We keep hearing the same thing from table tennis clubs and coaching centres: they want a robot that throws balls at a player, gathers the returns and keeps going without anyone picking balls up. They own the machines, run them indoors for a few hours most days and pay for every repair, so whatever wears should come out with a screwdriver. Think of a mid-priced product, about 3,000 a year.

It works at the end of a normal table, 1,525 mm wide, without marking it. Most tops are 19 mm thick, but some are 12.7 or 25.4. It plays with 40+ balls (40.0 to 40.6 mm, 2.7 g), 100 of them in circulation, at 80 a minute or better. The hardest ball should leave at 65 km/h. Coaches want topspin, backspin, sidespin and no spin, set from a phone. It must reach from sideline to sideline, from 400 mm past the net to the far end line, and go from a serve that bounces on its own side to a lob. It should catch returns across the whole table end up to 400 mm above the top. Players bump into things, so reckon with a 20 N knock on anything that sticks out. One coach sets it up without tools and carries it: 10 kg at most with its supply, and it has to stow in a cupboard space 450 wide, 400 deep and 1,000 mm high. It runs from a 12 V mains adapter, 100 W at most.

We assemble and test in house. Around us we have the usual suppliers: machine shops, sheet metal and tube work, plastic and rubber moulders, die casters, spring makers, sewing and cutting rooms, painters, platers and board assemblers. Pick whatever suits.

**Design reasoning**

**What the brief asks for**

The throw is the hard load. A 2.7 g ball at 65 km/h (18 m/s) carries 0.44 J. The other cases are the hanging weight, a 20 N knock, and re-aiming between balls 0.75 s apart. The cupboard decides what folds and what comes off.

**1. Hang it on the table**

A floor stand would need legs up to table height, which cost mass and stowing room. A screw clamp can mark the top. So the machine hangs behind the table end. A rubber pad rests on top and two swing-out legs press rubber tips against the underside. Its own weight wedges it there.

Take 75 N acting 120 mm behind the edge, the pad pressing 27 mm in from the edge, and the tips 197 mm in. The tips then carry 75 × 147 / 170 = 65 N together and the pad 140 N. Each leg sees 33 N × 225 mm = 7.4 N m. In 12.7 × 2.4 mm steel tube (171 mm³) that is 43 MPa. Other table thicknesses need only other push-on tips.

**2. Catch the balls and let them roll home**

Two trays reach 762 mm to each side and fall 3.4° to a central trough. Above them a tube frame carries fine netting of 22 mm mesh. A loose, coarser net hangs over the middle of the trays and takes the speed out of a ball, which then drops on one side of it or the other. Side nets run 1,310 mm along the table and end in elastic loops for the net posts.

A one-piece side arm would reach 876 mm from its pivot at 264 mm height and stand 1,140 mm high when folded, which misses the cupboard. Each arm is therefore a straight tube that folds up and a curved tube that pulls off a plug by hand. Near the pivot, a 20 N knock on the tip gives at most 20 × 876 / 133 = 132 MPa, in S355 tube of 12.7 × 1.5 mm.

**3. Lift the balls from below**

A hopper above the head would need refilling by hand. Instead, a pickup wheel with three cupped fingers pushes a queue of balls up a column with a 43 mm passage. At 57 rpm it offers 171 pockets a minute, so 80 balls need fewer than half of them filled.

The queue needs about 2 N (estimate) at 36 mm radius, or 0.07 N m. The 12 V motor gives 0.4 N m through 80:1 gearing (40/12 × 48/12 × 72/12). Springs on the fingers stir the heap. They are 110, 35 and 20 mm long: the long one breaks arches, and the short ones leave balls room to enter.

**4. Throw with two driven wheels**

One wheel against a fixed pad sends the ball off at half its rim speed. For 65 km/h a 47.6 mm wheel would need about 14,500 rpm, above the motor's free 13,000, and every ball would spin. Two wheels with a motor each set speed and spin separately. At 12,000 rpm their rims run at 108 km/h.

The tyres are polyurethane O-rings, 36 × 3 mm, on a 42 mm seat. Each stands about 0.9 mm into the ball's way. At 13,000 rpm a ring needs 1,200 kg/m³ × (30.5 m/s)² = 1.1 MPa of tension to stay down. It has about 3 MPa when new, and half of that is still enough. Silicone of the same size starts near 1.4 MPa and would lift after relaxing by a third.

**5. Aim with three equal servos**

Rolling the head ±90° turns topspin into sidespin, which saves a third wheel and motor. All three axes use the same standard servo: 0.3 N m continuous, 0.9 N m at stall.

| Axis | Gearing | Needed | Available, continuous |
|---|---|---|---|
| Pan ±25° | 48:20 | 0.11 N m for 25° in 0.4 s | 0.68 N m |
| Tilt ±30° | 60:20 | 0.55 N m to hold the head level | 0.85 N m |
| Roll ±90° | 1:1 by two meshes | 0.04 N m with 0.4 kg 10 mm off axis | 0.27 N m |

The tilt figure takes 0.4 kg at 100 mm and 0.35 kg at 45 mm from the axis. A servo driving tilt directly would fall short. The pan bracket turns on moulded pins, tilt on two steel pins, and roll on two PTFE rings.

**6. Stiffen the column where its walls are cut**

The head hangs about 165 mm in front of the back panel, a steady 1.2 N m. Gaps for the check spring and count switch cut the walls of the ball way. On its own, the 80 × 2.5 mm plate would carry 14 MPa, too much for ABS under lasting load. Two spines and crossed braces, 14 mm high, run down the hidden back.

**7. Making it**

- **ABS, injection moulded:** trough, trays, column, drum and shells. Thermoformed trays need cheaper tools, but their boxed ears and dam slots would become extra pieces.
- **PA6-GF30, moulded:** support plate, leg block, net plates, feed case and front tube, which carry concentrated loads.
- **Acetal and PA6, moulded:** gears, pickup wheel, fingers, throwing wheels, rear tube and pan bracket. Most meshes pair the two plastics.
- **Polycarbonate, moulded:** the clear cover, with snap hooks.
- **Steel tube, bent or sawn, then powder coated:** frame and legs.
- **Turned metal:** hang pin, plugs, wheel shafts and gear bush.
- **Rubber:** leg tips are moulded, the pad is die cut and the tray spacers are cut from tube.
- **Springs:** coiled from stainless wire; the leaf that holds back the next ball is laser cut from strip and bent.
- **Cloth:** short tapes are die cut; long ones are laser cut, which seals their edges.
- **Bought:** motors, servos, switches, adapter, O-rings, netting, hook-and-loop tabs and fasteners.

**8. Leads**

The thick lead to the rolling head and the thinner servo lead loop free on opposite sides. Each passes a grommet and has a cable tie behind it to take a pull. The feed motor and count switch meet on a small board in the column. The head's leads come with their plugs on and lie in open notches of the board cover.

**9. Assembly and service**

1. Build the feed unit and screw it to the back panel.
2. Add pickup wheel, switch, guide, housing, clear cover and main board.
3. Build the head from the rear tube forwards. Press the wheel shafts on with an anvil under the motor shaft's tail, so the bearings take no force.
4. Set the head on the column, trap it with the pan cover, plug in the leads and close the board cover.
5. Build trough, frame, legs and trays. Drop in the column, tighten two wing nuts and hang the nets.

For new tyres, remove two side screws and the front shell, then two screws and the light board. The rings are levered off over each wheel's free side; the wheel stays on its shaft, where a screw holds it against a collar. With the nets off, the whole column lifts out after two wing nuts.

**10. Check against the brief**

- **Table fit:** met for thickness; marking is to be tested. The 9.4 mm tips that are fitted suit 19 mm tops only, so the set also has a pair 15.7 mm thick for 12.7 mm tops and a pair 3 mm thick for 25.4 mm tops. Only rubber presses on the table. That this black natural rubber leaves no stain isn't shown: a non-staining grade must be chosen and tried on painted tops.
- **Balls:** met. In the column a 40.6 mm ball has 1.9 mm of play from front to back, and the trays take about 110 in one layer.
- **80 a minute:** to be tested. With few balls left, some can arch on the slopes until another falls on them. The controller runs the feed until the switch has seen a ball, and backs off a jam.
- **65 km/h:** to be tested. I expect about 80, depending on tyre friction.
- **Spin and phone control:** provided by two wheels, roll and a Bluetooth controller; to be tested.
- **Placement:** sideways met. At 25° the sideline is reached 145 mm past the net. Serve and lob flights are to be tested within ±30° of tilt. At 30° up, a ball without spin or drag that lands on the end line peaks only some 0.65 m above the table. The buyer must be asked how high a lob should go; a higher one needs more tilt.
- **Catching:** the area is met. Side nets stand 764 mm from the middle, and the roof's front corners 458 mm above the table. Whether fast balls rebound out is to be tested.
- **20 N knock:** met in the net frame's tubes and plugs. Their weakest place is the drilled plug in each joint, with 20 N × 472 mm / 39 mm³ = 240 MPa against a yield of some 400. A joint would yield at little over 30 N, so nobody should lift the machine by the arms. For carrying, a strap hooks into the folded trays and goes over the shoulder; whether the trays' stops bear its inward pull is to be tested. The net plates, the trough, the column and the trays are to be tested. The head is open too: sideways on the nozzle, 20 N × 169 mm = 3.4 N m overcomes the 2.05 N m that the pan drive holds at stall. Tilt and roll can be overcome too: 20 N × 141 mm = 2.8 N m against 2.55, and 20 N × 74 mm = 1.5 N m against 0.81. The gears and servos of all three must be shown to bear being driven back, or get slipping clutches. The grip on the table is missed: 20 N × 762 mm on a tray's end is 15.2 N m, but the pad and one tip hold at most 165 N × 45 mm + 70 N × 79 mm = 13 N m. The legs must spread wider than their 12°. At 20° a knock on a tray's front corner still meets only 157 N × 45 mm + 62 N × 109 mm = 13.8 N m, and beyond that the leg pins no longer pass the support plate's screw bosses. The angle has to be worked out together with the leg block, and tested.
- **Mass:** met, 8 kg with adapter.
- **Stowing:** met, 377 × 300 × 842 mm, with the curved tubes laid beside it: three of 15.7 mm take 47 of the 73 mm left in the width.
- **Set-up without tools:** met. Legs, trays and arms swing by hand, curved tubes and tips push on, and the nets close with hook-and-loop tabs.
- **Supply:** 8 A × 12 V = 96 W with every drive at its peak. That leaves only 4 W for the controller and lights, whose converter can pass 3.3 V × 2 A = 6.6 W, so it is to be tested. If they draw more than 4 W, the controller must keep the servos' peaks apart.
- **Daily use:** brush and tyre life to be tested.
- **Repairs with a screwdriver:** met for the servos, and for the feed motor, which is stocked with its pinion and cap. Levering tyres off in place is to be tested. Met for the throwing motors: pressed-on wheels would hide their screws and need a puller, so each wheel slides onto its shaft and a screw alone holds it. Spare motors come with shaft and lead; balance is to be tested. Met for the trays' rubber spacers: socket heads and loose nuts would need a hex key and a spanner, so the tray bolts have low cross-recessed heads, and two ribs in the tray hold each nut. Bolt and nut turn with the tray as it folds; whether they stay tight is to be tested.
- **Price:** not costed. Pieces and moulds must be quoted for 3,000 a year, and the buyer asked what "mid-priced" allows.

The column's sway stays open. The column is slim and sways at roughly 5 Hz (estimate), so the controller ramps pan moves. Whether the aim settles in the 0.75 s between balls has to be worked out; if not, the column must be made stiffer.

At full pan and tilt the drum passes the pan cover by about 2 mm, and that gap is unguarded. It can trap a finger: a guard must cover it through all pan and tilt, and its shape has to be worked out.

Open points, not yet in the model that follows:

- **Holding up its release:** the guard at the pan cover, the wider legs and the non-staining rubber.

design.py (build123d, millimetres) builds the pieces and their assembly, and ends with product, the parts list, where each made piece names the folder of its shop programs. Part 1 of 4:

FILE: design.py
"""Two-wheel table tennis robot with a recycling net, as it hangs on the end of a table."""

from functools import cache
from math import acos, asin, atan2, copysign, cos, degrees, hypot, pi, radians, sin, sqrt, tan

from build123d import *


# The trough's feet stand on z = 0, the table's end edge lies at y = 0, and the player is toward -y.
TABLE_TOP = 230
THINNEST_TOP, TABLE_THICK, THICKEST_TOP = 12.7, 19, 25.4  # the tips for 19 are fitted; those for 12.7 and 25.4 differ only in their height
BALL = 40  # ITTF 40+ ball
BALL_WAY = 43
DRAFT = 1
DEEP_DRAFT = 0.5
SHUT_OFF = 3  # the lean of an open edge along which the halves of a mould meet
WALL = 2
PLATE = 2.5
CORNER_R, ROOT_R = 1.2, 0.6  # inside radii of mouldings: between walls, and at the roots of ribs
PILOT = {2.2: 1.7, 2.9: 2.2}  # cored holes for thread-forming screws
STIFF_PILOT = {2.2: 1.9, 2.9: 2.5, 3.5: 3}  # the same in glass-filled nylon
CLEAR = {2: 2.3, 2.2: 2.5, 2.5: 2.8, 2.9: 3.2, 3: 3.3, 3.5: 3.9, 4: 4.4, 5: 5.3}
TUBE, TUBE_WALL, SNUG = 12.7, 1.5, 0.3
SIDES = (1, -1)

# Centre trough
TROUGH_HALF, TROUGH_FRONT, TROUGH_BACK = 175, 4, 207
TROUGH_MID = (TROUGH_FRONT + TROUGH_BACK) / 2
TROUGH_WALL, TROUGH_R = 3.2, 1.6
FOOT_HIGH, ARCH, RIM = 3, 20, 222
WELL_HALF, WELL_FLOOR = 84, 23
SLOPE_LOW, SLOPE_END = 112, (164, 160)
POCKET_FLOOR, POCKET_LIP, POCKET_NOTCH = 40, 68, (32, 50)  # the finger notch: half width, and z of its bottom
RECESS_HALF, RECESS_BACK, SHELF = 48, 40, 60
LUG_TOP = 254
FEET = [(x * 168.5, y) for x in SIDES for y in (TROUGH_FRONT + 6, TROUGH_BACK - 6)]
DAM_HALF, DAM_HIGH, DAM_GAUGE, DAM_X = 82, 88, 54, 167.5  # a dam lifts over its lip with the tray down
FOOT_STOP_X, FOOT_STOP_HIGH = 30, 7  # stops in the well for the foot of the column

# Table mount
HANG_PIN = (29, 242)  # y and z of the pin on which the trough hangs
HANG_PIN_D, HANG_HOLE, HANG_PIN_HALF = 6.35, 6.5, 54
CLIP_X, CLIP_GROOVE = 50.4, (5, 0.9)  # DIN 6799 size 5: diameter and width
PAD_THICK = 2
BLOCK_FRONT, BLOCK_LOW, BLOCK_DECK, BLOCK_TOP = 8, 180, 226, TABLE_TOP + PAD_THICK
BLOCK_BOLTS = [(-16, 194), (0, 208), (16, 194)]
SUPPORT_SCREWS = [(x * 41.5, 12.5) for x in SIDES]
SUPPORT_RIBS = [(-30, -24), (-15, -42), (0, -50), (15, -42), (30, -24)]  # x, and y of the tip
SUPPORT_CROSS_RIB = 5.5
LEG_X, LEG_Y, LEG_TOP, LEG_REACH, LEG_BEND = 32, 23, 231, 225, 32
LEG_RUN = {1: 95, -1: 77}  # the right leg folds over the left one
LEG_OUT, LEG_SWING, LEG_WALL = 12, 82, 2.4
LEG_PIN_D, LEG_PIN_Z = 3, BLOCK_DECK + 1.5
TIP_THICK = 3 + THICKEST_TOP - TABLE_THICK
LEG_END = TABLE_TOP - TABLE_THICK - TIP_THICK
POST_Y, POST_TOP, POST_RUN, POST_BEND = 29, 222, 11, 25.4  # U-shaped support tube

# Return trays, measured from their pivots
TRAY_PIVOT = (125, 205)
TRAY_LONG, TRAY_HALF, TRAY_FLANGE, TRAY_WALL = 637, 87, 101.5, 3.6
TRAY_RIM = RIM - TRAY_PIVOT[1]
TRAY_SEAT = (SLOPE_END[0] - 2 - TRAY_PIVOT[0], SLOPE_END[1] - TRAY_PIVOT[1])
TRAY_FALL = 3.4
HEAP_ROWS, HEAP_HALF, HEAP_STAGGER = 4, 62.5, 22.5  # the balls that lie in each tray
TAB_X, TAB_SLOT = [228 + 107.5 * k for k in range(5)], (92, 98.5)
TRAY_EAR, EAR_NOSE, EAR_LONG, DAM_RIBS = 95.3, 11.5, 44, (40, 45.4)
TRAY_SPACER, COLUMN_SPACER = (5, 22, 3.6), (4.4, 12, 14.8)  # bore, outside, free length

# Net frame
FRAME_Y, MAST_JOINT, MAST_BOLT = 217.5, 346, 240
ARM_PIVOT, ARM_ANGLE, ARM_TAIL, ARM_STRAIGHT = (24, 264), 30, 16, 442
CURVE_LEAD, CURVE_RADIUS, CURVE_ANGLE, CURVE_END, CURVE_DROOP = 240, 150, 60, 128, 3.5
# A plug is pinned in each lower tube. The curved tube is pushed on by hand over its O-ring, and a notch keys it to a second pin
PLUG_D, PLUG_HALF, PLUG_GAP, PLUG_PIN, PLUG_NOTCH = 9.525, 40, 0.8, 3, 3.8
PLUG_PINS, PLUG_GROOVE = (-20, 0.8), (7.6, 31, 2)  # places of the pins; diameter, place and width of the groove for an O-ring 7.5 x 1.5
PLUG_BORE, PLUG_DEEP, PLUG_MOUTH = 9.8, 42, 11  # each tube is reamed and countersunk for its plug
NET_PLATE_HALF, NET_PLATE_LOW, NET_PLATE_SIDE, NET_PLATE_CROWN = 76, 165, 298, 312
NET_PLATE_SKIN, NUT_POCKET = 4, (7.2, 4.2)  # across flats, and deep
NET_PLATE_BOLTS = [(x * 32, 186) for x in SIDES]
NET_PLATE_TIES = [(x * u, v) for u, v in ((66, 271), (12, 300)) for x in SIDES]  # on both sides of each arm

# Nets
FINE_MESH, FINE_TWINE, COARSE_MESH, COARSE_TWINE = 22, 1, 44, 1.8
TAPE, TAPE_THICK, TRAY_TAB, TRAP_TAB = 22, 1.5, (24, 34), (20, 32)  # tabs: wide, and long when closed
SLEEVE_LONG, SLEEVE_THICK = 126, 1.5
BACK_NET_Y, ROOF_FRONT, ROOF_SAG = 206, 22, 50
BACK_TAPE = [(32, TABLE_TOP + 42), (TAB_X[0], TABLE_TOP + 23), (758, TABLE_TOP + 15)]
SIDE_NET_X, SIDE_NET_LEAN, SIDE_NET_TIP = 764, 3.2, (-1310, TABLE_TOP + 25)
TRAP_Y, TRAP_LOW, TRAP_LEAN, TRAP_SAG = 122, TABLE_TOP + 3, 7.5, 14
TRAP_TABS = [(739, 115), (728, 232), (721, 340)]  # x, and height along the net
TRAP_SIDE = [(751, -TAPE / 2), *TRAP_TABS, (723, 420)]
OPENING_HALF, OPENING_LOW, OPENING_SIDE, OPENING_TOP = 104, 46, 342, 378  # for the head, in the trap net

# Column: X across, Y up, Z forward from the face of the back panel
PANEL_Y = 183
HEAD_HIGH = TABLE_TOP + 250
COLUMN_HALF, COLUMN_DEEP, COLUMN_TOP = 40, 47, HEAD_HIGH + 38
HOUSING_LOW = HEAD_HIGH - 62
QUEUE_Z, CHANNEL_HIGH = 22, 28
FOOT_EDGE = [(COLUMN_HALF, 172, 20), (80, 146, 20), (80, 84, 20), (62, 40, 15), (46, WELL_FLOOR, 8)]
RIM_HIGH, STUD_NUT = 10, 3.2
EAR_END, EAR_LOW, EAR_TOP, EAR_STUD = 116, 176, 212, (105, 192)
EAR_RIBS, EAR_RIB_END = (187, 198, 209), EAR_STUD[0] - 7
BACK_RIB, BACK_RIB_HIGH = 2.2, 14
SPINE_FOOT, SPINE_LOW, SPINE_TOP = 30, 149, 350  # the spines spread past the check spring's screw, and run out below the board cover
STRUT_FOOT, BRACES = 60, [217 + 31 * k for k in range(4)]  # the braces end below the room for the plugs
COVER_LOW, COVER_RIBS, COVER_TABS = 112, [243 + 44 * k for k in range(4)], (225, 335)
GUIDE_RADIUS, OUTLET_LOW, SPOUT_END = 34, 5.5, 58.5
GUIDE_SCREWS = [(x * 12, HEAD_HIGH) for x in SIDES]
HOUSING_SCREWS = [(x * 34.5, y) for x in SIDES for y in (HOUSING_LOW + 10, COLUMN_TOP - 14)]
QUEUE = [193 + BALL * k for k in range(7)]
CHECK_X = 19.3  # a ball bends the check spring by 2.4 as it passes
COUNT_SWITCH, COUNT_HOLES, COUNT_SET, COUNT_SEAT = (-28.5, 246), 9.5, 0.6, QUEUE_Z - 3.2  # slots set the switch toward the balls
LINK_BOARD_AT, LINK_BOARD, LINK_HOLES, LINK_Z = (-29.5, 305), (10, 56), 48, 4
MAIN_BOARD_Y, MAIN_BOARD, MAIN_BOARD_Z, BOARD_THICK = 411, (72, 112), -5.5, 1.6
MAIN_HOLES, MAIN_SCREWS = [(x * 30, y * 49) for x in SIDES for y in SIDES], [(x * 30, -14) for x in SIDES]  # for the cover's screws, and the board's own
NECK_RIB, NECK_RIB_TOP = 25.6, 500
BOX_LOW, BOX_BACK = MAIN_BOARD_Y - MAIN_BOARD[1] / 2 - 3, -22
JACK_X, JACK_PEG, USB_X, POWER_SWITCH_Y = 11, -53, -10, 486  # the supply socket is a four-pole Mini-Fit Jr.
SWITCH_SOCKET, HEAD_SOCKET, COLUMN_SOCKET = (7, -31), (31, 6), (-15, 51)  # x, and height over the middle of the board
SERVO_SOCKETS = {"pan": (0, 51), "tilt": (-20, -23), "roll": (-20, -33)}
LEAD_HOLE, LEAD_SLOT = (-31.2, 484), (7, 14)  # it passes the plug of the column lead
HEAD_LEAD, SERVO_LEAD, TWIN_LEAD, LEAD_Y, LEAD_Z = 7, 4.5, 3.5, 376, -13.5
LEAD_NOTCHES = {1: HEAD_LEAD + 2, -1: SERVO_LEAD + 2}  # on each side of the board cover, for a grommet

# Feed
FEED_AT, FEED_PATH, FEED_STARTS, FEED_LEAVES = (0, 92), 36, 166, 40
FEED_MODULE, FEED_SHIFT, FEED_PINION, FEED_GEARS, FEED_FACE = 0.8, 0.3, 12, (40, 48, 72), 4
FEED_ANGLES = (75, 165, 170)  # where each driver lies, seen from the gear that it drives
CAP_BACK, FRONT_GEARS, REAR_GEARS, CASE_FLOOR = -4.5, -5.5, -10.5, -15.3
CASE_EDGE = [(-77, 73, 7), (-77, 143, 7), (57, 145, 7), (66, 55, 7), (-30, 55, 15)]
CASE_SCREWS = [(-69, 81), (-69, 135), (50, 137), (57, 63)]
GEAR_POST, MAIN_POST, MAIN_POST_TOP, HUB_D, HUB_FLATS = 3.5, 7, 8, 12, 10.4
THRUST_D, MAIN_HUB_TOP = 7, 7  # thrust collars and a short hub leave the gears' gate marks free
PICKUP_D, PICKUP_THICK, FINGER_ROOT, FINGER_HIGH, FINGER_BOSS = 76, 2.3, 12.5, 25, 9
FINGER_HEEL, FINGER_PEG, FINGER_TIP, FINGER_THICK = (18, -4), (28, -5.4), (40, 0), 3.6  # three points of the cupped blade
SKIRT_EDGE = [(0, COVER_LOW, 20), (18, 104, 30), (37, 86, 26), (37, 62, 20), (32, 52, 1.5), (62, 72, 60), (90, 112)]
FINGER_ANGLES = (90, 210, 330)
SPRING_D, SPRING_WIRE, CHECK_LONG, CHECK_SEAT = 6.4, 1, 26, 4
STIRRER_D, STIRRER_WIRE, STIRRER_SEAT = 9, 1.8, 8  # outside, wire, and the boss on which it stands
STIRRER_GRIP, STIRRER_NOSE = 6, 4  # its peg's straight length, and the drafted end that leads it on
STIRRERS = (110, 35, 20)  # the long one reaches through the heap and breaks its arches; the others leave the balls room to enter
PEG_TIGHT = 0.2  # over crush ribs, into which the wire bites
SPRING_PEG, STIRRER_PEG = SPRING_D - 2 * SPRING_WIRE + PEG_TIGHT, STIRRER_D - 2 * STIRRER_WIRE + PEG_TIGHT
COLLECTOR_HALF, COLLECTOR_REAR, COLLECTOR_FRONT = 81, (PANEL_Y - CHANNEL_HIGH, 34.5, 90), (50, 72, 97)  # y, then z at middle and edge
COLLECTOR_THICK, COLLECTOR_SCREWS = 2.3, [(x * 38, 33) for x in SIDES]

# Bought drives
SERVO_BODY, SERVO_SHAFT, SERVO_LUG, SERVO_SPLINE = (40, 20, 36), 10, (7.5, 10), 4  # standard hobby servo
SERVO_HOLES = [(SERVO_SHAFT + x * 24, y * 5) for x in SIDES for y in SIDES]
CAN_D, CAN_BOSS, CAN_HOLES = 27.7, 10, 17  # 365 and 385 size can motors
THROW_PIN_D, FEED_PIN_D = 3.175, 2.3
THROW_CAN, FEED_CAN, THROW_PIN, FEED_PIN = 32.6, 37.8, 14, 7.5
CAN_REAR_BOSS, ROTOR_TAIL = 2, 0.5  # the shaft runs through the rear bearing and stands out of its boss
ADAPTER = (167, 67, 35)

# Head: X across, Y up, Z forward from the tilt axis
PAN_Y, PAN_TO_TILT = 120, 28
TILT_Y = PAN_Y - PAN_TO_TILT
PAN_RANGE, TILT_RANGE, ROLL_RANGE = 25, 30, 90
HEAD_MODULE, HEAD_FACE, HUB_STEP = 1, 6, 1.2
PINION_TEETH, PAN_TEETH, TILT_TEETH, TILT_SECTOR = 20, 48, 60, 120
ROLL_TEETH, COMPOUND_TEETH, RING_TEETH = 30, (18, 36), 60
PAN_GEAR_Y, PAN_PIN, BRACKET_LOW, BRACKET_HALF, BRACKET_WALL = 54, 6, -28, 31, 4
NECK_HALF, NECK_DEEP, NECK_LOW, NECK_WALL = 20, 12, 27, 2.4
COLLAR_END, TONGUE_HALF, TONGUE_END, TONGUE_SLOT = -13.5, 4.5, -2, 11.5  # the ball way across the tilt joint
EAR_INSIDE, TILT_PIN, TILT_PIN_LONG, TILT_PIN_END = 27.5, 5, 12, 35
TILT_PINION_Z, TILT_SERVO_X = 14, EAR_INSIDE - HUB_STEP
ROLL_SERVO = (-10, 43)
FLANGE = (52, 54.5)
COMPOUND_STEP, ROLL_FLANGE, STUB_D, BUSH_D, BUSH_LONG = 62.5, (68.8, 71.7), 6, 9, 6
RINGS = {"rear": (48.4, 51.6, FLANGE[1], 6), "front": (46.4, 49.6, 73.5, 5.5)}  # bore, outside, place, length
RING_GAP, RING_PLAY, SLEEVE_D, SLEEVE_END, CHEEK_END = 2.5, 0.3, 55, 82, 127
DRUM_R, DRUM_BACK, DRUM_SEAM, DRUM_FRONT = 74.5, 14, 53, 74
DRUM_OPENING, GUARD_R = (-30, 37, -50.5, 35), 15
DRUM_SCREWS = [(66.5, 0), (0, 66.5), (-66.5, 0), (0, -66.5)]
WHEEL_Z, WHEEL_LIP, TYRE = 102, 2.8, 42
TYRE_FREE_BORE, TYRE_FREE_CORD = 36, 3  # metric O-ring as sold
TYRE_CORD = round(TYRE_FREE_CORD * sqrt((TYRE_FREE_BORE + TYRE_FREE_CORD) / (TYRE + TYRE_FREE_CORD)), 1)  # as stretched on its seat
# Each wheel's tyres stand 0.9 into the ball's way. At 12,000 rpm the rims run 108 km/h; they drop a tenth in the shot, and a ball leaves at about 80.
WHEELS = {1: (42.3, 5), -1: (40.8, 9)}  # upper and lower: distance from the roll axis, half the distance of the tyres
MOTOR_FACE, MOTOR_PLATE, WHEEL_HUB, SHAFT_D, SHAFT_FLAT = 18.6, 15.5, (-9, 12), 6, 2.5
LEAF_ANGLE, LEAF_SCREW, LEAF_SEAT, LEAF_THICK, LEAF_WIDE, LEAF_BEND = 125, 38, 75.5, 0.2, 8, 38
WAITING_BALL = (0, -1.65, 78.6)  # against the leaf, just short of the lower tyres
SHELL_HALF, SHELL_HIGH, SHELL_CORNER, SHELL_BACK, SHELL_SEAM, SHELL_FRONT = 57, 66, 13, 75, 86, 137
BAND_HIGH, BAND_TIP, BAND_ROOT, BAND_FRONT = 74, 18.5, 25, 139
BEZEL_D, BEZEL_FRONT, OUTLET_D = 72, 141, 52
LAMPS = [40 + 9 * k for k in range(4)]
LIGHT_BOARD_Z, LIGHT_HOLES = 131.5, [(side * 17.2, side * 22.5) for side in SIDES]
LEAD_SOCKET, MOTOR_SOCKET = (32.3, 0), (29.5, 32)  # on the light board: x and y; radius and angle
SHELL_SCREWS = [(x * 40, y * 24) for x in SIDES for y in SIDES]
SIDE_SCREW, HEAD_LEAD_Y = (-10, 92), 14

# Pan cover, measured from where the pan axis meets the level of the housing's top
HOOD_BASE, HOOD_TOP, HOOD_HIGH, HOOD_LIP = (35, -16, 84), (21, 8, 78), 62, 23  # half width, front, back
HOOD_SCREWS = [(x * 27.5, 50) for x in SIDES]


def polar(radius, angle, about=(0, 0)):
    return about[0] + radius * cos(radians(angle)), about[1] + radius * sin(radians(angle))


def lean(length, angle=DRAFT):
    return length * tan(radians(angle))


def centres(module, one, other):
    return module * (one + other) / 2


def meshed(turn, teeth, toward, other):
    """The turn of a gear of `other` teeth that lies in the direction `toward` from a gear standing at `turn`."""
    return toward + 180 + 180 / other - (turn - toward) * teeth / other


SECOND_AT = polar(centres(FEED_MODULE, FEED_PINION, FEED_GEARS[2]), FEED_ANGLES[2], FEED_AT)
FIRST_AT = polar(centres(FEED_MODULE, FEED_PINION, FEED_GEARS[1]), FEED_ANGLES[1], SECOND_AT)
FEED_MOTOR_AT = polar(centres(FEED_MODULE, FEED_PINION, FEED_GEARS[0]), FEED_ANGLES[0], FIRST_AT)
FEED_MOTOR_TURN = FEED_ANGLES[0] + 90
CHECK_AT = (CHECK_X, QUEUE[0] - sqrt(((BALL + SPRING_D) / 2) ** 2 - CHECK_X**2))
PAN_CENTRES = centres(HEAD_MODULE, PINION_TEETH, PAN_TEETH)
PAN_SERVO_Z = HEAD_HIGH + PAN_GEAR_Y + HEAD_FACE + HUB_STEP - COLUMN_TOP
TILT_PINION_Y = -sqrt(centres(HEAD_MODULE, PINION_TEETH, TILT_TEETH) ** 2 - TILT_PINION_Z**2)
TILT_TOWARD = degrees(atan2(TILT_PINION_Z, TILT_PINION_Y))
RING_CENTRES = centres(HEAD_MODULE, RING_TEETH, COMPOUND_TEETH[1])
ROLL_CENTRES = centres(HEAD_MODULE, ROLL_TEETH, COMPOUND_TEETH[0])
COMPOUND_TOWARD = degrees(atan2(ROLL_SERVO[1], ROLL_SERVO[0]) + acos((hypot(*ROLL_SERVO) ** 2 + RING_CENTRES**2 - ROLL_CENTRES**2) / (2 * hypot(*ROLL_SERVO) * RING_CENTRES)))
COMPOUND_AT = polar(RING_CENTRES, COMPOUND_TOWARD)

# Holes that are drilled in a jig: mouth, direction, diameter, depth
TROUGH_DRILLED = [((x * (RECESS_HALF + 6), *HANG_PIN), (-x, 0, 0), HANG_HOLE, 9) for x in SIDES]
SUPPORT_DRILLED = [((x * RECESS_HALF, *HANG_PIN), (-x, 0, 0), HANG_HOLE, RECESS_HALF - 8) for x in SIDES]
BLOCK_DRILLED = [((x, BLOCK_FRONT - 1, z), (0, 1, 0), CLEAR[4], 37) for x, z in BLOCK_BOLTS]
BLOCK_BORES = [((x, y, BLOCK_DECK + 0.5), (0, 0, -1), TUBE + 0.2, 52) for x, y in ((LEG_X, LEG_Y), (0, POST_Y), (-LEG_X, LEG_Y))]
ARM_DRILLED = [((0, -TUBE / 2, z), (0, 1, 0), d, TUBE + 3) for z, d in ((0, CLEAR[4]), (ARM_STRAIGHT + PLUG_PINS[0], PLUG_PIN))]
PLUG_DRILLED = [((0, -PLUG_D / 2, z), (0, 1, 0), PLUG_PIN, PLUG_D + 3) for z in PLUG_PINS]
TRAY_DRILLED = [((0, y * (TRAY_EAR + 1), 0), (0, -y, 0), CLEAR[5], 16) for y in SIDES]
HOUSING_DRILLED = [((0, HEAD_HIGH + BRACKET_LOW + 1, PANEL_Y - PAN_Y), (0, -1, 0), PAN_PIN + 0.2, 8)]
HOUSING_DRILLED += [((x, COLUMN_TOP + 1, PANEL_Y - PAN_Y - y), (0, -1, 0), PILOT[2.2], 8) for x, y in HOOD_SCREWS]
FRONT_SHELL_DRILLED = [((x * (SHELL_HALF + 1), *SIDE_SCREW), (-x, 0, 0), CLEAR[2.2], 5) for x in SIDES]
REAR_SHELL_DRILLED = [((x * (SHELL_HALF - 1), *SIDE_SCREW), (-x, 0, 0), PILOT[2.2], 8) for x in SIDES]


# Sketches, and the features that mouldings share. A sketch across X is drawn in y and z, across Y in x and z.
def across(axis, level):
    return {"X": Plane.YZ.offset(level), "Y": Plane.XZ.offset(-level), "Z": Plane.XY.offset(level)}[axis]


def route(points, closed=False):
    """Straight lines through the points; a third number rounds that corner."""
    spots, runs = [Vector(p[0], p[1]) for p in points], []
    for k, (point, spot) in enumerate(zip(points, spots)):
        if len(point) > 2 and point[2]:
            back, on = (spots[k - 1] - spot).normalized(), (spots[(k + 1) % len(spots)] - spot).normalized()
            half = radians(back.get_angle(on)) / 2
            reach = point[2] / tan(half)
            runs.append((spot + back * reach, spot + (back + on).normalized() * point[2] * (1 / sin(half) - 1), spot + on * reach))
        else:
            runs.append((spot,))
    with BuildLine() as line:
        for k, run in enumerate(runs):
            if len(run) > 1:
                ThreePointArc(*run)
            if closed or k < len(runs) - 1:
                Line(run[-1], runs[(k + 1) % len(runs)][0])
    return line.wire()


def outline(points):
    return Face(route(points, closed=True))


def symmetric(points):
    return [*points, *[(-p[0], *p[1:]) for p in reversed(points) if p[0]]]


def rect(u0, u1, v0, v1, corner=0):
    return outline([(u0, v0, corner), (u1, v0, corner), (u1, v1, corner), (u0, v1, corner)])


def disc(at, d):
    return Face(Wire.make_circle(d / 2, Plane((*at, 0))))


def slot(start, end, width):
    return Face(route([start, end]).offset_2d(width / 2))


def pad(axis, sketch, start, end, draft=DRAFT, mode=Mode.ADD):
    """Extrudes a sketch from start to end along the axis; it narrows by the draft on its way."""
    way = Vector(*(float(axis == a) for a in "XYZ")) * (1 if end > start else -1)
    return extrude(across(axis, start) * sketch, abs(end - start), dir=way, taper=draft, mode=mode)


def pocket(axis, sketch, start, end, draft=DRAFT):
    return pad(axis, sketch, start, end, draft, Mode.SUBTRACT)


def tool(axis, sketch, start, end, draft=DRAFT):
    """The same extrusion as a body of its own."""
    return pad(axis, sketch, start, end, draft, Mode.PRIVATE)


def rib(path, width, start, end):
    """A thin drafted wall along a path, standing along Z."""
    loft([across("Z", z) * Face(path.offset_2d(width / 2 - lean(abs(z - start), 0.75))) for z in (start, end)], ruled=True)


def rounded_room(axis, sketch, mouth, floor, radius, draft=DRAFT):
    """A drafted room whose floor meets its walls in a radius."""
    room = tool(axis, sketch, mouth, floor, draft)
    return room.fillet(radius, room.faces().sort_by(Axis((0, 0, 0), [float(axis == a) for a in "XYZ"]))[-1 if floor > mouth else 0].edges())


def roots(part, level):
    """The edges round all that stands free on a part's largest flat face at that level of Z."""
    floor = part.faces().filter_by(Plane.XY).filter_by_position(Axis.Z, level - 0.01, level + 0.01).sort_by(SortBy.AREA)[-1]
    return [edge for wire in floor.inner_wires() for edge in wire.edges()]


def turned(points, mode=Mode.ADD):
    """Revolves a profile of radius and height about Z."""
    return revolve(Plane.XZ * outline(points), Axis.Z, mode=mode)


def screw_boss(at, size, root, tip, far, pilots=PILOT):
    """A boss along Z whose cored hole runs from its tip through to the far face."""
    way = 1 if tip > root else -1
    pad("Z", disc(at, 2 * size + 0.4 + 2 * lean(abs(tip - root), DEEP_DRAFT)), root, tip, DEEP_DRAFT)
    if abs(tip - far) > 16:
        pocket("Z", disc(at, size + 0.8), far, tip - way * 10, DEEP_DRAFT)
        far = tip - way * 10
    pocket("Z", disc(at, pilots[size]), tip, far, 0.6)


def screw_well(at, size, mouth, end, within):
    """A tube along Z that sinks a screw's head from the outer face down to a floor at its end."""
    way = 1 if end > mouth else -1
    wide = 2 * size + 0.6 + 2 * lean(abs(end - mouth), DEEP_DRAFT)
    add(tool("Z", disc(at, wide + 3), mouth, end, DEEP_DRAFT) & within)
    pocket("Z", disc(at, wide), mouth, end - way * WALL, DEEP_DRAFT)
    pocket("Z", disc(at, CLEAR[size]), end, end - way * WALL, 0)


def drill(holes):
    for mouth, way, d, depth in holes:
        extrude(Plane(mouth, z_dir=way) * disc((0, 0), d), depth, mode=Mode.SUBTRACT)


def gear(module, teeth, shift=0.0, span=None, turn=0):
    """Involute teeth of 20 degrees with a tooth on +X; span keeps only a sector of so many degrees."""
    pressure, pitch = radians(20), module * teeth / 2
    base, tip, root = pitch * cos(pressure), pitch + module * (1 + shift), pitch - module * (1.25 - shift)
    involute = lambda angle: tan(angle) - angle
    half = lambda r: degrees((pi / 2 + 2 * shift * tan(pressure) - 0.1) / teeth + involute(pressure) - involute(acos(min(base / r, 1))))
    start = max(base, root) if base > root + 0.1 else root
    count = teeth if span is None else round(span / 360 * teeth / 2) * 2 + 1
    angles = [turn + (k - (0 if span is None else count // 2)) * 360 / teeth for k in range(count)]
    with BuildLine(mode=Mode.PRIVATE) as line:
        for angle in angles:
            for side in SIDES:
                ThreePointArc(*[polar(r, angle + side * half(r)) for r in (start, (start + tip) / 2, tip)])
                if start > root:
                    Line(polar(root, angle + side * half(start)), polar(start, angle + side * half(start)))
            Line(polar(tip, angle - half(tip)), polar(tip, angle + half(tip)))
            if span is None or angle != angles[-1]:
                Line(polar(root, angle + half(start)), polar(root, angle + 360 / teeth - half(start)))
        if span:
            Polyline(polar(root, angles[-1] + half(start)), polar(2, turn + 180), polar(root, angles[0] - half(start)))
    return Face(line.wire())


def spline_25t():
    """The 25-tooth output spline of a standard servo."""
    return outline([polar(3 if k % 2 else 2.7, k * 360 / 50) for k in range(50)])


def knurled(at, d, ribs=16, deep=0.2):
    """A peg's section with crush ribs or a knurl."""
    return outline([polar(d / 2 - (deep if step == 2 else 0), (k + (0, 0.3, 0.65)[step]) * 360 / ribs, at) for k in range(ribs) for step in range(3)])


def hexagon(flats, at=(0, 0)):
    return outline([polar(flats / sqrt(3), 30 + 60 * k, at) for k in range(6)])


def flatted(d, flats):
    return (disc((0, 0), d) & rect(-d, d, -flats / 2, flats / 2)).face()


# Base
def trough_room(half, mouth, floor):
    """A room from wall to wall, by the right half of its section; it meets the front and the back in a radius."""
    walls = rect(-2 * TROUGH_HALF, 2 * TROUGH_HALF, TROUGH_FRONT + TROUGH_WALL, TROUGH_BACK - TROUGH_WALL)
    with BuildPart() as room:
        pad("Y", outline(symmetric(half)), 0, TROUGH_BACK, 0)
        pad("Z", walls, mouth, floor, DEEP_DRAFT, Mode.INTERSECT)
        ends = room.faces().sort_by(Axis.Y)
        fillet([edge for end in (ends[0], ends[-1]) for edge in end.edges() if abs(edge.center().Z - mouth) > 0.01], TROUGH_R)
    return room.part


def recess_walls():
    return tool("Z", rect(-RECESS_HALF - 4.4, RECESS_HALF + 4.4, -10, RECESS_BACK + 4.4, 6), 0, LUG_TOP, DEEP_DRAFT)


def trough_rooms():
    """The trough's inside above its floors, and the rooms that are cored from below."""
    front, back = TROUGH_FRONT + TROUGH_WALL, TROUGH_BACK - TROUGH_WALL
    inner, outer = TROUGH_R + 0.4, TROUGH_R + TROUGH_WALL
    drawn_in = lambda z: lean(z - FOOT_HIGH, DEEP_DRAFT)
    with BuildPart() as upper:
        lip = TROUGH_HALF - 1.5
        end_pocket = [(lip, RIM), (lip - lean(RIM - POCKET_FLOOR, DEEP_DRAFT), POCKET_FLOOR, inner), (SLOPE_END[0] + 1.2, POCKET_FLOOR, inner)]
        add(trough_room([*end_pocket, SLOPE_END, (SLOPE_END[0] - 2, SLOPE_END[1]), (WELL_HALF, SLOPE_LOW, outer), (WELL_HALF - 0.8, WELL_FLOOR, inner)], RIM, 0))
        add(recess_walls(), mode=Mode.SUBTRACT)
        fillet([edge for edge in upper.edges(Select.NEW) if edge.center().Z < RIM - 1], TROUGH_R)
        # Two ribs stop the folded trays
        for x in SIDES:
            pocket("Z", rect(*sorted((x * 104.4, x * (TRAY_PIVOT[0] - TRAY_RIM + 0.8))), TROUGH_FRONT, TROUGH_FRONT + 18, 1.5), SLOPE_LOW + 10, RIM, DEEP_DRAFT)
            fillet([edge for edge in upper.edges(Select.NEW) if edge.center().Z < RIM - 1], ROOT_R)
            pad("Z", rect(*sorted((x * (lip - 5), x * (TROUGH_HALF + 5))), front, back), RIM, POCKET_LIP, DEEP_DRAFT)
    with BuildPart() as lower:
        end, wall, well, under = TROUGH_HALF - 2.5, SLOPE_END[0] - 1.4, WELL_HALF + 2, POCKET_FLOOR - 3
        ridge, knee = SLOPE_END[1] - 4, SLOPE_LOW - 1.7
        hill = [(wall - drawn_in(under), under), (wall - drawn_in(ridge), ridge, inner), (well + drawn_in(knee), knee, inner), (well + drawn_in(ARCH), ARCH, outer)]
        add(trough_room([(end, FOOT_HIGH), (end - drawn_in(under), under, inner), *hill], FOOT_HIGH, RIM))
        add(rounded_room("Z", rect(-RECESS_HALF - 1, RECESS_HALF + 1, front, RECESS_BACK + 1.2, inner + 0.5), FOOT_HIGH, SHELF - 3, TROUGH_R, DEEP_DRAFT))
    return upper.part, lower.part


TROUGH_FRONT_HOLES = [*[((x * TRAY_PIVOT[0], TRAY_PIVOT[1]), CLEAR[5]) for x in SIDES], *[((x * 86, 140), 14) for x in SIDES]]
RECESS_HOLES = [*[(at, CLEAR[4]) for at in BLOCK_BOLTS], *[(at, 9) for at in NET_PLATE_BOLTS]]  # the large ones let a driver through
TROUGH_BACK_HOLES = [*[((x * u, v), CLEAR[size]) for x in SIDES for (u, v), size in ((TRAY_PIVOT, 5), (EAR_STUD, 4))], *[(at, CLEAR[4]) for at in NET_PLATE_BOLTS]]


def recess():
    return rounded_room("Y", rect(-RECESS_HALF - 0.3, RECESS_HALF + 0.3, SHELF, LUG_TOP + 10, TROUGH_R + 0.8), 0, RECESS_BACK, TROUGH_R, DEEP_DRAFT)


def tube_notches():
    return [tool("Z", rect(-8, 8, *span), ARCH - 1, WELL_FLOOR + 8, SHUT_OFF) for span in ((RECESS_BACK, RECESS_BACK + 12), (TROUGH_BACK - 12, TROUGH_BACK + 2))]


def finger_notch():
    half, low = POCKET_NOTCH
    return outline([(TROUGH_MID + u, v, corner) for u, v, corner in ((-half - 4, POCKET_LIP + 1, 0), (-half, low, 12), (half, low, 12), (half + 4, POCKET_LIP + 1, 0))])


def make_trough(drilled=True):
    upper, lower = trough_rooms()
    with BuildPart() as trough:
        pad("Y", rect(-TROUGH_HALF, TROUGH_HALF, FOOT_HIGH, RIM), TROUGH_FRONT, TROUGH_BACK, 0)
        for x in SIDES:
            pocket("Y", outline([(x * (TROUGH_HALF - lean(RIM, DEEP_DRAFT)), RIM + 1), (x * 180, RIM + 1), (x * 180, 0), (x * (TROUGH_HALF - lean(POCKET_LIP, DEEP_DRAFT)), 0), (x * TROUGH_HALF, POCKET_LIP)]), 0, TROUGH_BACK, 0)
        add([upper, lower], mode=Mode.SUBTRACT)
        # Arches between the four feet
        pocket("Y", outline(symmetric([(150, 0), (140, ARCH, 12)])), 0, TROUGH_BACK, 0)
        pocket("X", outline([(28, 0), (40, POCKET_FLOOR - 3, 12), (TROUGH_BACK - 36, POCKET_FLOOR - 3, 12), (TROUGH_BACK - 24, 0)]), 165, 180, 0)
        pocket("X", outline([(28, 0), (40, POCKET_FLOOR - 3, 12), (TROUGH_BACK - 36, POCKET_FLOOR - 3, 12), (TROUGH_BACK - 24, 0)]), -165, -180, 0)
        for at in FEET:
            pad("Z", rect(at[0] - 5.4, at[0] + 5.4, at[1] - 5.4, at[1] + 5.4), POCKET_FLOOR - 2, FOOT_HIGH, DEEP_DRAFT)
            pocket("Z", disc(at, 6), FOOT_HIGH, POCKET_FLOOR - 3, DEEP_DRAFT)
        for x in SIDES:
            pocket("X", finger_notch(), x * DAM_X, x * 180, 0)
        # The column's foot stands between two pairs of stops
        for x in SIDES:
            for face, way in ((PANEL_Y + PLATE + 0.1, 1), (PANEL_Y - RIM_HIGH - 0.1, -1)):
                stop = outline([(face + way * u, WELL_FLOOR + v) for u, v in ((0, 0), (0.1, FOOT_STOP_HIGH - 3), (2.5, FOOT_STOP_HIGH), (5, FOOT_STOP_HIGH), (9, 0))])
                add(tool("X", stop, -90, 90, 0) & tool("Z", rect(x * FOOT_STOP_X - 1.5, x * FOOT_STOP_X + 1.5, 0, TROUGH_BACK), WELL_FLOOR, RIM / 4))
        # Lugs for the pin, with shoulders on the front wall
        add(recess_walls() & tool("Y", rect(-TROUGH_HALF, TROUGH_HALF, RIM, LUG_TOP), TROUGH_FRONT, TROUGH_BACK, 0))
        for x in SIDES:
            shoulder = [(RECESS_HALF, RIM - 1), (RECESS_HALF, RIM + 22), (RECESS_HALF + 9, RIM + 22), (RECESS_HALF + 14, RIM + 1, 12), (RECESS_HALF + 30, RIM - 1)]
            slab = outline([(TROUGH_FRONT, RIM - 1), (TROUGH_FRONT + TROUGH_WALL - 0.05, RIM - 1), (TROUGH_FRONT + TROUGH_WALL - 0.35, LUG_TOP), (TROUGH_FRONT, LUG_TOP)])
            add(tool("Y", outline([(x * p[0], *p[1:]) for p in shoulder]), 0, 10, 0) & tool("X", slab, -90, 90, 0))
        pocket("X", outline([(0, RIM + 20), (16, LUG_TOP + 1), (0, LUG_TOP + 1)]), -80, 80, 0)
        # Recess for the table mount, and the way of the support tube
        add(recess(), mode=Mode.SUBTRACT)
        pocket("Y", rect(-RECESS_HALF + 0.2, RECESS_HALF - 0.2, RIM, LUG_TOP + 10), RECESS_BACK - 2, RECESS_BACK + 5, 0)
        pocket("Z", disc((0, POST_Y), TUBE + 0.5), SHELF - 4, SHELF + 1, 0)
        add(tube_notches(), mode=Mode.SUBTRACT)
        for at, d in TROUGH_FRONT_HOLES:
            pocket("Y", disc(at, d), TROUGH_FRONT, TROUGH_FRONT + TROUGH_WALL + 1.5, 0)
        for at, d in RECESS_HOLES:
            pocket("Y", disc(at, d), RECESS_BACK, RECESS_BACK + 4, 0)
        for at, d in TROUGH_BACK_HOLES:
            pocket("Y", disc(at, d), TROUGH_BACK, TROUGH_BACK - TROUGH_WALL - 1.5, 0)
        if drilled:
            drill(TROUGH_DRILLED)
    return trough.part


def tray_tub(inset):
    with BuildPart() as tub:
        pad("Z", rect(-70, TRAY_LONG - 8 - inset, -TRAY_HALF + inset, TRAY_HALF - inset, 24 - inset), TRAY_RIM, -70)
        split(bisect_by=Plane((TRAY_SEAT[0], 0, TRAY_SEAT[1] + inset), z_dir=(-tan(radians(TRAY_FALL)), 0, 1)))
        fillet(tub.faces().sort_by(Axis.Z)[0].edges(), 18 - inset)
    return tub.part


def tray_ears():
    """The boxed ears that reach out to the trough's walls, and the pockets that core them from below."""
    ears = [tool("Z", rect(-12, EAR_LONG, *sorted((y * (TRAY_HALF - 2), y * TRAY_EAR))), TRAY_RIM, -22) for y in SIDES]
    rooms = [tool("Z", rect(*span, *sorted((y * (TRAY_HALF - 0.2), y * (TRAY_EAR - 3)))), -23, top, DEEP_DRAFT) for y in SIDES for span, top in (((-14, -1.4), 6), ((1.4, EAR_LONG - 3), 11.5))]
    return ears, rooms


def tray_end():
    """What lies past the tray's open end; the noses of the ears lean back from the level of the pivot."""
    nose = lean(9, SHUT_OFF + 1) - EAR_NOSE
    edge = [(8, TRAY_RIM + 1), (nose, 9, 8), (-EAR_NOSE, 0), (nose, -9, 8), (TRAY_SEAT[0] - 8, -26), (TRAY_SEAT[0] - 3, -60)]
    return tool("Y", outline([*edge, (-80, -60), (-80, TRAY_RIM + 1)]), -150, 150, 0)


def make_tray(drilled=True):
    ears, rooms = tray_ears()
    with BuildPart() as tray:
        add(tray_tub(0))
        inside = TROUGH_HALF - TRAY_PIVOT[0] + 2
        edge = [(8, TRAY_FLANGE - 4), (inside, TRAY_FLANGE - 4), (inside, TRAY_FLANGE), (TRAY_LONG, TRAY_FLANGE, 10)]
        pad("Z", outline([*edge, *[(p[0], -p[1], *p[2:]) for p in reversed(edge)]]), TRAY_RIM, TRAY_RIM - TRAY_WALL, 0)
        fillet([edge for edge in tray.edges(Select.NEW).group_by(Axis.Z)[0] if edge.center().X > EAR_LONG], TRAY_WALL / 2)
        add(ears)
        add(rooms, mode=Mode.SUBTRACT)
        add(tray_tub(TRAY_WALL), mode=Mode.SUBTRACT)
        # Slots for a ball dam
        for x in DAM_RIBS:
            for y in SIDES:
                add(tool("Z", rect(x - 1.3, x + 1.3, *sorted((y * (DAM_HALF - 3), y * TRAY_HALF))), TRAY_SEAT[1], TRAY_RIM, DEEP_DRAFT) & tray_tub(1))
        # Two ribs beside each pivot bolt keep its nut from turning; they run down to the ear's edge
        for x in SIDES:
            for y in SIDES:
                pad("Z", rect(*sorted((x * 4, x * 7.6)), *sorted((y * (TRAY_HALF - 6.5), y * (TRAY_HALF - 1.5)))), -20, 4, DEEP_DRAFT)
        # The side walls run on as ears to the pivot
        add(tray_end(), mode=Mode.SUBTRACT)
        for x in TAB_X:
            for y in SIDES:
                pocket("Z", rect(x - TRAY_PIVOT[0] - 15, x - TRAY_PIVOT[0] + 15, *sorted(y * edge for edge in TAB_SLOT), 2.5), TRAY_RIM, TRAY_RIM - TRAY_WALL, 0)
        if drilled:
            drill(TRAY_DRILLED)
    return tray.part


def make_ball_dam():
    """Kept in the trough's end pocket; in a tray's slots it holds the balls back. Its hole is the gauge for a 40+ ball."""
    with BuildPart() as dam:
        pad("Z", outline(symmetric([(DAM_HALF, DAM_HIGH, 4), (DAM_HALF, 0, 16)])), 0, PLATE, 0)
        pocket("Z", disc((0, DAM_GAUGE), BALL + 0.7), PLATE, 0, 0)
    return dam.part


def leg_turn(side, swing=0):
    return side * (LEG_OUT - swing)

def make_leg_block(drilled=True):
    """Carries the legs and the support tube behind the table's edge."""
    half = RECESS_HALF - 0.5
    inside = rect(-half + 3, half - 3, BLOCK_FRONT + 3, RECESS_BACK - 3, CORNER_R + 0.4)
    # The cells between its bosses and ribs are cored from below
    with BuildSketch() as cells:
        add(rect(-half + 3, half - 3, BLOCK_FRONT + 3, RECESS_BACK - 3))
        add([disc(mouth[:2], 18.2) for mouth, *_ in BLOCK_BORES], mode=Mode.SUBTRACT)
        add([rect(x - 1, x + 1, BLOCK_FRONT, RECESS_BACK) for x in (0, *[x * u for x in SIDES for u in (LEG_X, BLOCK_BOLTS[2][0])])], mode=Mode.SUBTRACT)
        fillet(cells.vertices(), CORNER_R)
    with BuildPart() as block:
        pad("Z", rect(-half, half, BLOCK_FRONT, RECESS_BACK, 2), BLOCK_LOW, BLOCK_TOP, DEEP_DRAFT)
        add([rounded_room("Z", cell, BLOCK_LOW, BLOCK_DECK - 3, ROOT_R, DEEP_DRAFT) for cell in cells.faces()], mode=Mode.SUBTRACT)
        add(rounded_room("Z", inside, BLOCK_TOP, BLOCK_DECK, CORNER_R), mode=Mode.SUBTRACT)
        for (x, y, _), *_ in BLOCK_BORES:
            pocket("Z", disc((x, y), TUBE - 0.1), BLOCK_LOW, BLOCK_DECK)
        for at in SUPPORT_SCREWS:
            pad("Z", disc(at, 7.6), BLOCK_DECK, BLOCK_TOP)
            pad("Z", disc(at, 7.6), BLOCK_DECK - 3, BLOCK_TOP - 14)
            pocket("Z", disc(at, STIFF_PILOT[3.5]), BLOCK_TOP, BLOCK_TOP - 14, 0)
        # A notch that lets each leg's cross pin in, and two sectors that stop both its ends, swung out and folded
        for side in SIDES:
            axis, way_in = (side * LEG_X, LEG_Y), side * (LEG_X + lean(LEG_Y - BLOCK_FRONT - 1.5, LEG_OUT))
            pocket("Z", rect(way_in - 2.4, way_in + 2.4, BLOCK_FRONT - 1, BLOCK_FRONT + 5), BLOCK_TOP, BLOCK_DECK)
            flank = lambda along, way, r: polar(LEG_PIN_D / 2, along + 90 * way, polar(r, along, axis))
            for end in (90, 270):
                out, folded = leg_turn(side) + end, leg_turn(side, LEG_SWING) + end + 180 * side
                sector = [flank(out, side, 5), flank(out, side, 10.8), polar(11.6, (out + folded) / 2, axis), flank(folded, -side, 10.8), flank(folded, -side, 5)]
                pad("Z", (outline(sector) - disc(axis, TUBE + 0.8)).face(), BLOCK_DECK, BLOCK_DECK + 3, 0)
        if drilled:
            drill(BLOCK_BORES + BLOCK_DRILLED)
    return block.part


def support_outline(inset=0, back=RECESS_BACK):
    half = RECESS_HALF - 0.6 - inset
    return outline(symmetric([(half, back), (half, -16, 18), (0, -66 + 1.4 * inset, 24)])[:-2] + [(-half, -16, 18), (-half, back)])


def make_support_plate(drilled=True):
    """Lies on the table and carries the robot's weight."""
    half, deck, top = RECESS_HALF - 0.6, BLOCK_TOP + 3, HANG_PIN[1] + 8
    with BuildPart() as plate:
        pad("Z", support_outline(), BLOCK_TOP, deck, 0)
        pad("Z", rect(-half, half, 18, RECESS_BACK), deck, top)
        fillet(plate.faces().sort_by(Axis.Z)[-1].edges().filter_by(Axis.X), 4)
        for x, tip in SUPPORT_RIBS:
            add(tool("Z", rect(x - 1.3, x + 1.3, tip, 20), deck, top) & tool("X", outline([(tip, deck), (tip, deck + 1), (20, top - 3), (20, deck)]), -half, half, 0))
        pad("Z", rect(-half + 1, half - 1, SUPPORT_CROSS_RIB - 1.2, SUPPORT_CROSS_RIB + 1.2), deck, deck + 5)
        fillet([edge for edge in plate.edges().filter_by_position(Axis.Z, deck - 0.01, deck + 0.01) if support_outline(0.5).is_inside((edge.center().X, edge.center().Y))], ROOT_R)
        for left, right in ((-half + 3.5, -17), (-14, 14), (17, half - 3.5)):
            add(rounded_room("Z", rect(left, right, 21, RECESS_BACK - 3, CORNER_R + 0.6), BLOCK_TOP, top - 3, CORNER_R), mode=Mode.SUBTRACT)
        # The pin lies open at both ends of the bar
        for x in SIDES:
            pocket("Z", rect(*sorted((x * 24, x * (half - 4.5))), HANG_PIN[0] - 4.5, HANG_PIN[0] + 4.5, 1), top, top - 4, 0)
        for at in SUPPORT_SCREWS:
            pocket("Z", disc(at, CLEAR[3.5]), deck, BLOCK_TOP, 0)
        if drilled:
            drill(SUPPORT_DRILLED)
    return plate.part


def make_pad():
    with BuildPart() as rubber:
        pad("Z", support_outline(2, -1), 0, PAD_THICK, 0)
    return rubber.part


def make_hang_pin():
    r, root, wide = HANG_PIN_D / 2, CLIP_GROOVE[0] / 2, CLIP_GROOVE[1]
    half = [(r, CLIP_X), (root, CLIP_X), (root, CLIP_X + wide), (r, CLIP_X + wide), (r, HANG_PIN_HALF - 0.5), (r - 0.5, HANG_PIN_HALF), (0, HANG_PIN_HALF)]
    with BuildPart() as pin:
        turned([*half, *[(u, -v) for u, v in reversed(half)]])
    return pin.part


def make_tube(points, holes=(), wall=TUBE_WALL, socket=None):
    """A tube through points of y and z, in the plane x = 0; socket is the mouth and direction of an end that takes a plug."""
    path = Plane.YZ * route(points)
    with BuildPart() as tube:
        with BuildSketch(Plane(path @ 0, z_dir=path % 0)):
            Circle(TUBE / 2)
            Circle(TUBE / 2 - wall, mode=Mode.SUBTRACT)
        sweep(path=path)
        drill(holes)
        if socket:
            mouth, r = Plane(socket[0], z_dir=socket[1]), PLUG_BORE / 2
            bore = outline([(0, 0), (PLUG_MOUTH / 2, 0), (r, PLUG_MOUTH / 2 - r), (r, PLUG_DEEP), (0, PLUG_DEEP)])
            revolve(mouth.location * (Plane.XZ * bore), Axis(*socket), mode=Mode.SUBTRACT)
    return tube.part


def leg_path(side):
    return [(0, LEG_TOP), (0, LEG_RUN[side], LEG_BEND), (-LEG_REACH, LEG_RUN[side], LEG_BEND), (-LEG_REACH, LEG_END)]


def make_leg(side):
    return make_tube(leg_path(side), [((0, -8, LEG_PIN_Z), (0, 1, 0), LEG_PIN_D, 16)], LEG_WALL)


def make_right_leg():
    return make_leg(1)


def make_left_leg():
    return make_leg(-1)


def make_leg_tip(thick=TIP_THICK):
    with BuildPart() as tip:
        turned([(0, thick), (8.6, thick, 2), (9, -20), ((TUBE - SNUG) / 2, -20), ((TUBE - SNUG) / 2, 0), (0, 0)])
    return tip.part


def make_thick_tip():
    """For the thinnest tops."""
    return make_leg_tip(TIP_THICK + TABLE_THICK - THINNEST_TOP)


def make_thin_tip():
    """For the thickest tops."""
    return make_leg_tip(TIP_THICK + TABLE_THICK - THICKEST_TOP)


POST_PATH = [(POST_Y, POST_TOP), (POST_Y, POST_RUN, POST_BEND), (FRAME_Y, POST_RUN, POST_BEND), (FRAME_Y, MAST_JOINT - PLUG_GAP)]
POST_SOCKET, ARM_SOCKET, CURVE_SOCKET = ((0, *POST_PATH[-1]), (0, 0, -1)), ((0, 0, ARM_STRAIGHT - PLUG_GAP), (0, 0, -1)), ((0, 0, 0), (0, 0, 1))


def make_support_tube():
    holes = [((0, y - 8, z), (0, 1, 0), d, 16) for y, z, d in ((POST_Y, BLOCK_BOLTS[1][1], CLEAR[4]), (FRAME_Y, MAST_BOLT, CLEAR[4]), (FRAME_Y, MAST_JOINT + PLUG_PINS[0], PLUG_PIN))]
    return make_tube(POST_PATH, holes, socket=POST_SOCKET)


def make_spacer(bore, outside, length):
    with BuildPart() as spacer:
        turned([(bore / 2, 0), (outside / 2, 0), (outside / 2, length), (bore / 2, length)])
    return spacer.part


def make_tray_spacer():
    """Squeezed by the pivot bolt, it holds the tray upright by friction; for carrying, the strap joins the two trays."""
    return make_spacer(*TRAY_SPACER)


def make_column_spacer():
    """The wing nut clamps the column's ear against it."""
    return make_spacer(*COLUMN_SPACER)


# Net frame
def net_plate_outline(inset=0):
    half, side, crown = NET_PLATE_HALF - inset, NET_PLATE_SIDE - inset, NET_PLATE_CROWN - inset
    with BuildSketch() as sketch:
        with BuildLine():
            Polyline((-half, side), (-half, NET_PLATE_LOW + inset), (half, NET_PLATE_LOW + inset), (half, side))
            ThreePointArc((half, side), (0, crown), (-half, side))
        make_face()
        fillet(sketch.vertices(), 6 - inset)
    return sketch.face()


def net_plate_notches():
    """The sectors in which the arms swing, and the mast's bed."""
    floor, reach = NET_PLATE_SKIN - (FRAME_Y - TROUGH_BACK), TUBE / 2
    low = polar(reach, ARM_ANGLE - 90, ARM_PIVOT)
    swing = [low, polar(100, ARM_ANGLE, low), (ARM_PIVOT[0] - reach, 350), (ARM_PIVOT[0] - reach, low[1])]
    mouth = reach + lean(-floor, SHUT_OFF)
    bed = tool("Y", outline([(-mouth, 0), (-reach, floor, 5), (reach, floor, 5), (mouth, 0)]), NET_PLATE_LOW - 5, NET_PLATE_CROWN + 5, 0)
    return [bed, *[tool("Z", outline([(x * u, v) for u, v in swing]), 0, floor, SHUT_OFF) for x in SIDES]]


def make_net_plate():
    """Two of these, bolted face to face, make a box that holds the mast and the pivots of the outer arms."""
    deep = FRAME_Y - TROUGH_BACK
    floor, reach, (flats, sunk) = NET_PLATE_SKIN - deep, TUBE / 2, NUT_POCKET
    with BuildPart() as plate:
        pad("Z", net_plate_outline(), 0, -deep)
        pocket("Z", net_plate_outline(3), 0, floor)
        for y in (208, MAST_BOLT + 2):
            pad("Z", rect(-NET_PLATE_HALF + 2, NET_PLATE_HALF - 2, y - 1.2, y + 1.2), floor, 0)
        for at in NET_PLATE_BOLTS + NET_PLATE_TIES:
            pad("Z", disc(at, 11.6), floor, 0)
        for x in SIDES:
            pad("Z", rect(*sorted((x * 10.8, x * 13.2)), NET_PLATE_LOW + 2, NET_PLATE_CROWN - 2), floor, 0)
            pad("Z", rect(*sorted((x * NET_PLATE_TIES[0][0], x * (NET_PLATE_HALF - 2))), NET_PLATE_TIES[0][1] - 3, NET_PLATE_TIES[0][1] + 3), floor, 0)
            pocket("Z", disc((x * ARM_PIVOT[0], ARM_PIVOT[1]), 2 * hypot(ARM_TAIL, reach) + 1), 0, floor)
            pocket("Z", disc((x * ARM_PIVOT[0], ARM_PIVOT[1]), CLEAR[4]), floor, -deep, 0)
        add(net_plate_notches(), mode=Mode.SUBTRACT)
        pocket("Z", disc((0, MAST_BOLT), CLEAR[4]), floor, -deep, 0)
        # A spigot on the right enters the other plate's socket on the left, so that the two cannot slide
        for at in NET_PLATE_BOLTS + NET_PLATE_TIES:
            if at[0] > 0:
                pad("Z", disc(at, 7.6), 0, 2)
            else:
                pocket("Z", disc(at, 7.7), 0, -2.3)
            pocket("Z", disc(at, CLEAR[4] + 0.3), 2, -deep, DEEP_DRAFT)
        for at in NET_PLATE_TIES:
            pocket("Z", hexagon(flats, at), -deep, sunk - deep, DEEP_DRAFT)
    return plate.part


def make_straight_tube():
    return make_tube([(0, -ARM_TAIL), (0, ARM_STRAIGHT - PLUG_GAP)], ARM_DRILLED, socket=ARM_SOCKET)


def make_plug():
    r, (root, groove, wide) = PLUG_D / 2, PLUG_GROOVE
    with BuildPart() as plug:
        turned([(0, -PLUG_HALF), (r - 1, -PLUG_HALF), (r, 1 - PLUG_HALF), (r, groove), (root / 2, groove), (root / 2, groove + wide), (r, groove + wide), (r, PLUG_HALF - 1), (r - 1, PLUG_HALF), (0, PLUG_HALF)])
        drill(PLUG_DRILLED)
    return plug.part


CURVE_CORNER = (0, CURVE_LEAD + CURVE_RADIUS * tan(radians(CURVE_ANGLE / 2)))
CURVE_TIP = polar(CURVE_CORNER[1] - CURVE_LEAD + CURVE_END, 90 + CURVE_ANGLE, CURVE_CORNER)
CURVE_PATH = [(0, 0), (*CURVE_CORNER, CURVE_RADIUS), CURVE_TIP]


def make_curved_tube():
    return make_tube(CURVE_PATH, [((0, -8, PLUG_PINS[1]), (0, 1, 0), PLUG_NOTCH, 16)], socket=CURVE_SOCKET)


# Column and feed
def column_outline(inset, top):
    points = [(COLUMN_HALF, top), *FOOT_EDGE]
    return Face(route(symmetric(points), closed=True).offset_2d(-inset, Kind.INTERSECTION)) if inset else outline(symmetric(points))


def channel_corner(offset):
    """Where the ball way, as it leaves the pickup wheel, turns upright; offset is to the right of its middle."""
    start = polar(FEED_PATH + offset, FEED_LEAVES, FEED_AT)
    return offset, start[1] + (start[0] - offset) / tan(radians(FEED_LEAVES)), 63 - offset


CHANNEL_WALL = BALL_WAY / 2 + 1.1
COUNT_SCREWS = [(COUNT_SWITCH[0], COUNT_SWITCH[1] + y * COUNT_HOLES / 2) for y in SIDES]


def count_pockets():
    """Under the count switch: two pockets in which its nuts slide but can't turn, and three that core the seat out."""
    x, y = COUNT_SWITCH
    spans = [(at - 2.25, at + 2.25) for _, at in COUNT_SCREWS] + [(y - 1.1, y + 1.1), (y - 12.2, y - 8.6), (y + 8.6, y + 12.2)]
    return [tool("Z", rect(x - 3.2, x + 3.6, *span), -PLATE, COUNT_SEAT - PLATE, DEEP_DRAFT) for span in spans]


def back_rib(start, end):
    """A straight rib on the back of the panel, between two points of its middle line."""
    run = Vector(end) - Vector(start)
    place = Pos(start) * Rot(Z=degrees(atan2(run.Y, run.X)))
    pad("Z", place * rect(0, run.length, -BACK_RIB / 2, BACK_RIB / 2), -PLATE, -PLATE - BACK_RIB_HIGH, DEEP_DRAFT)
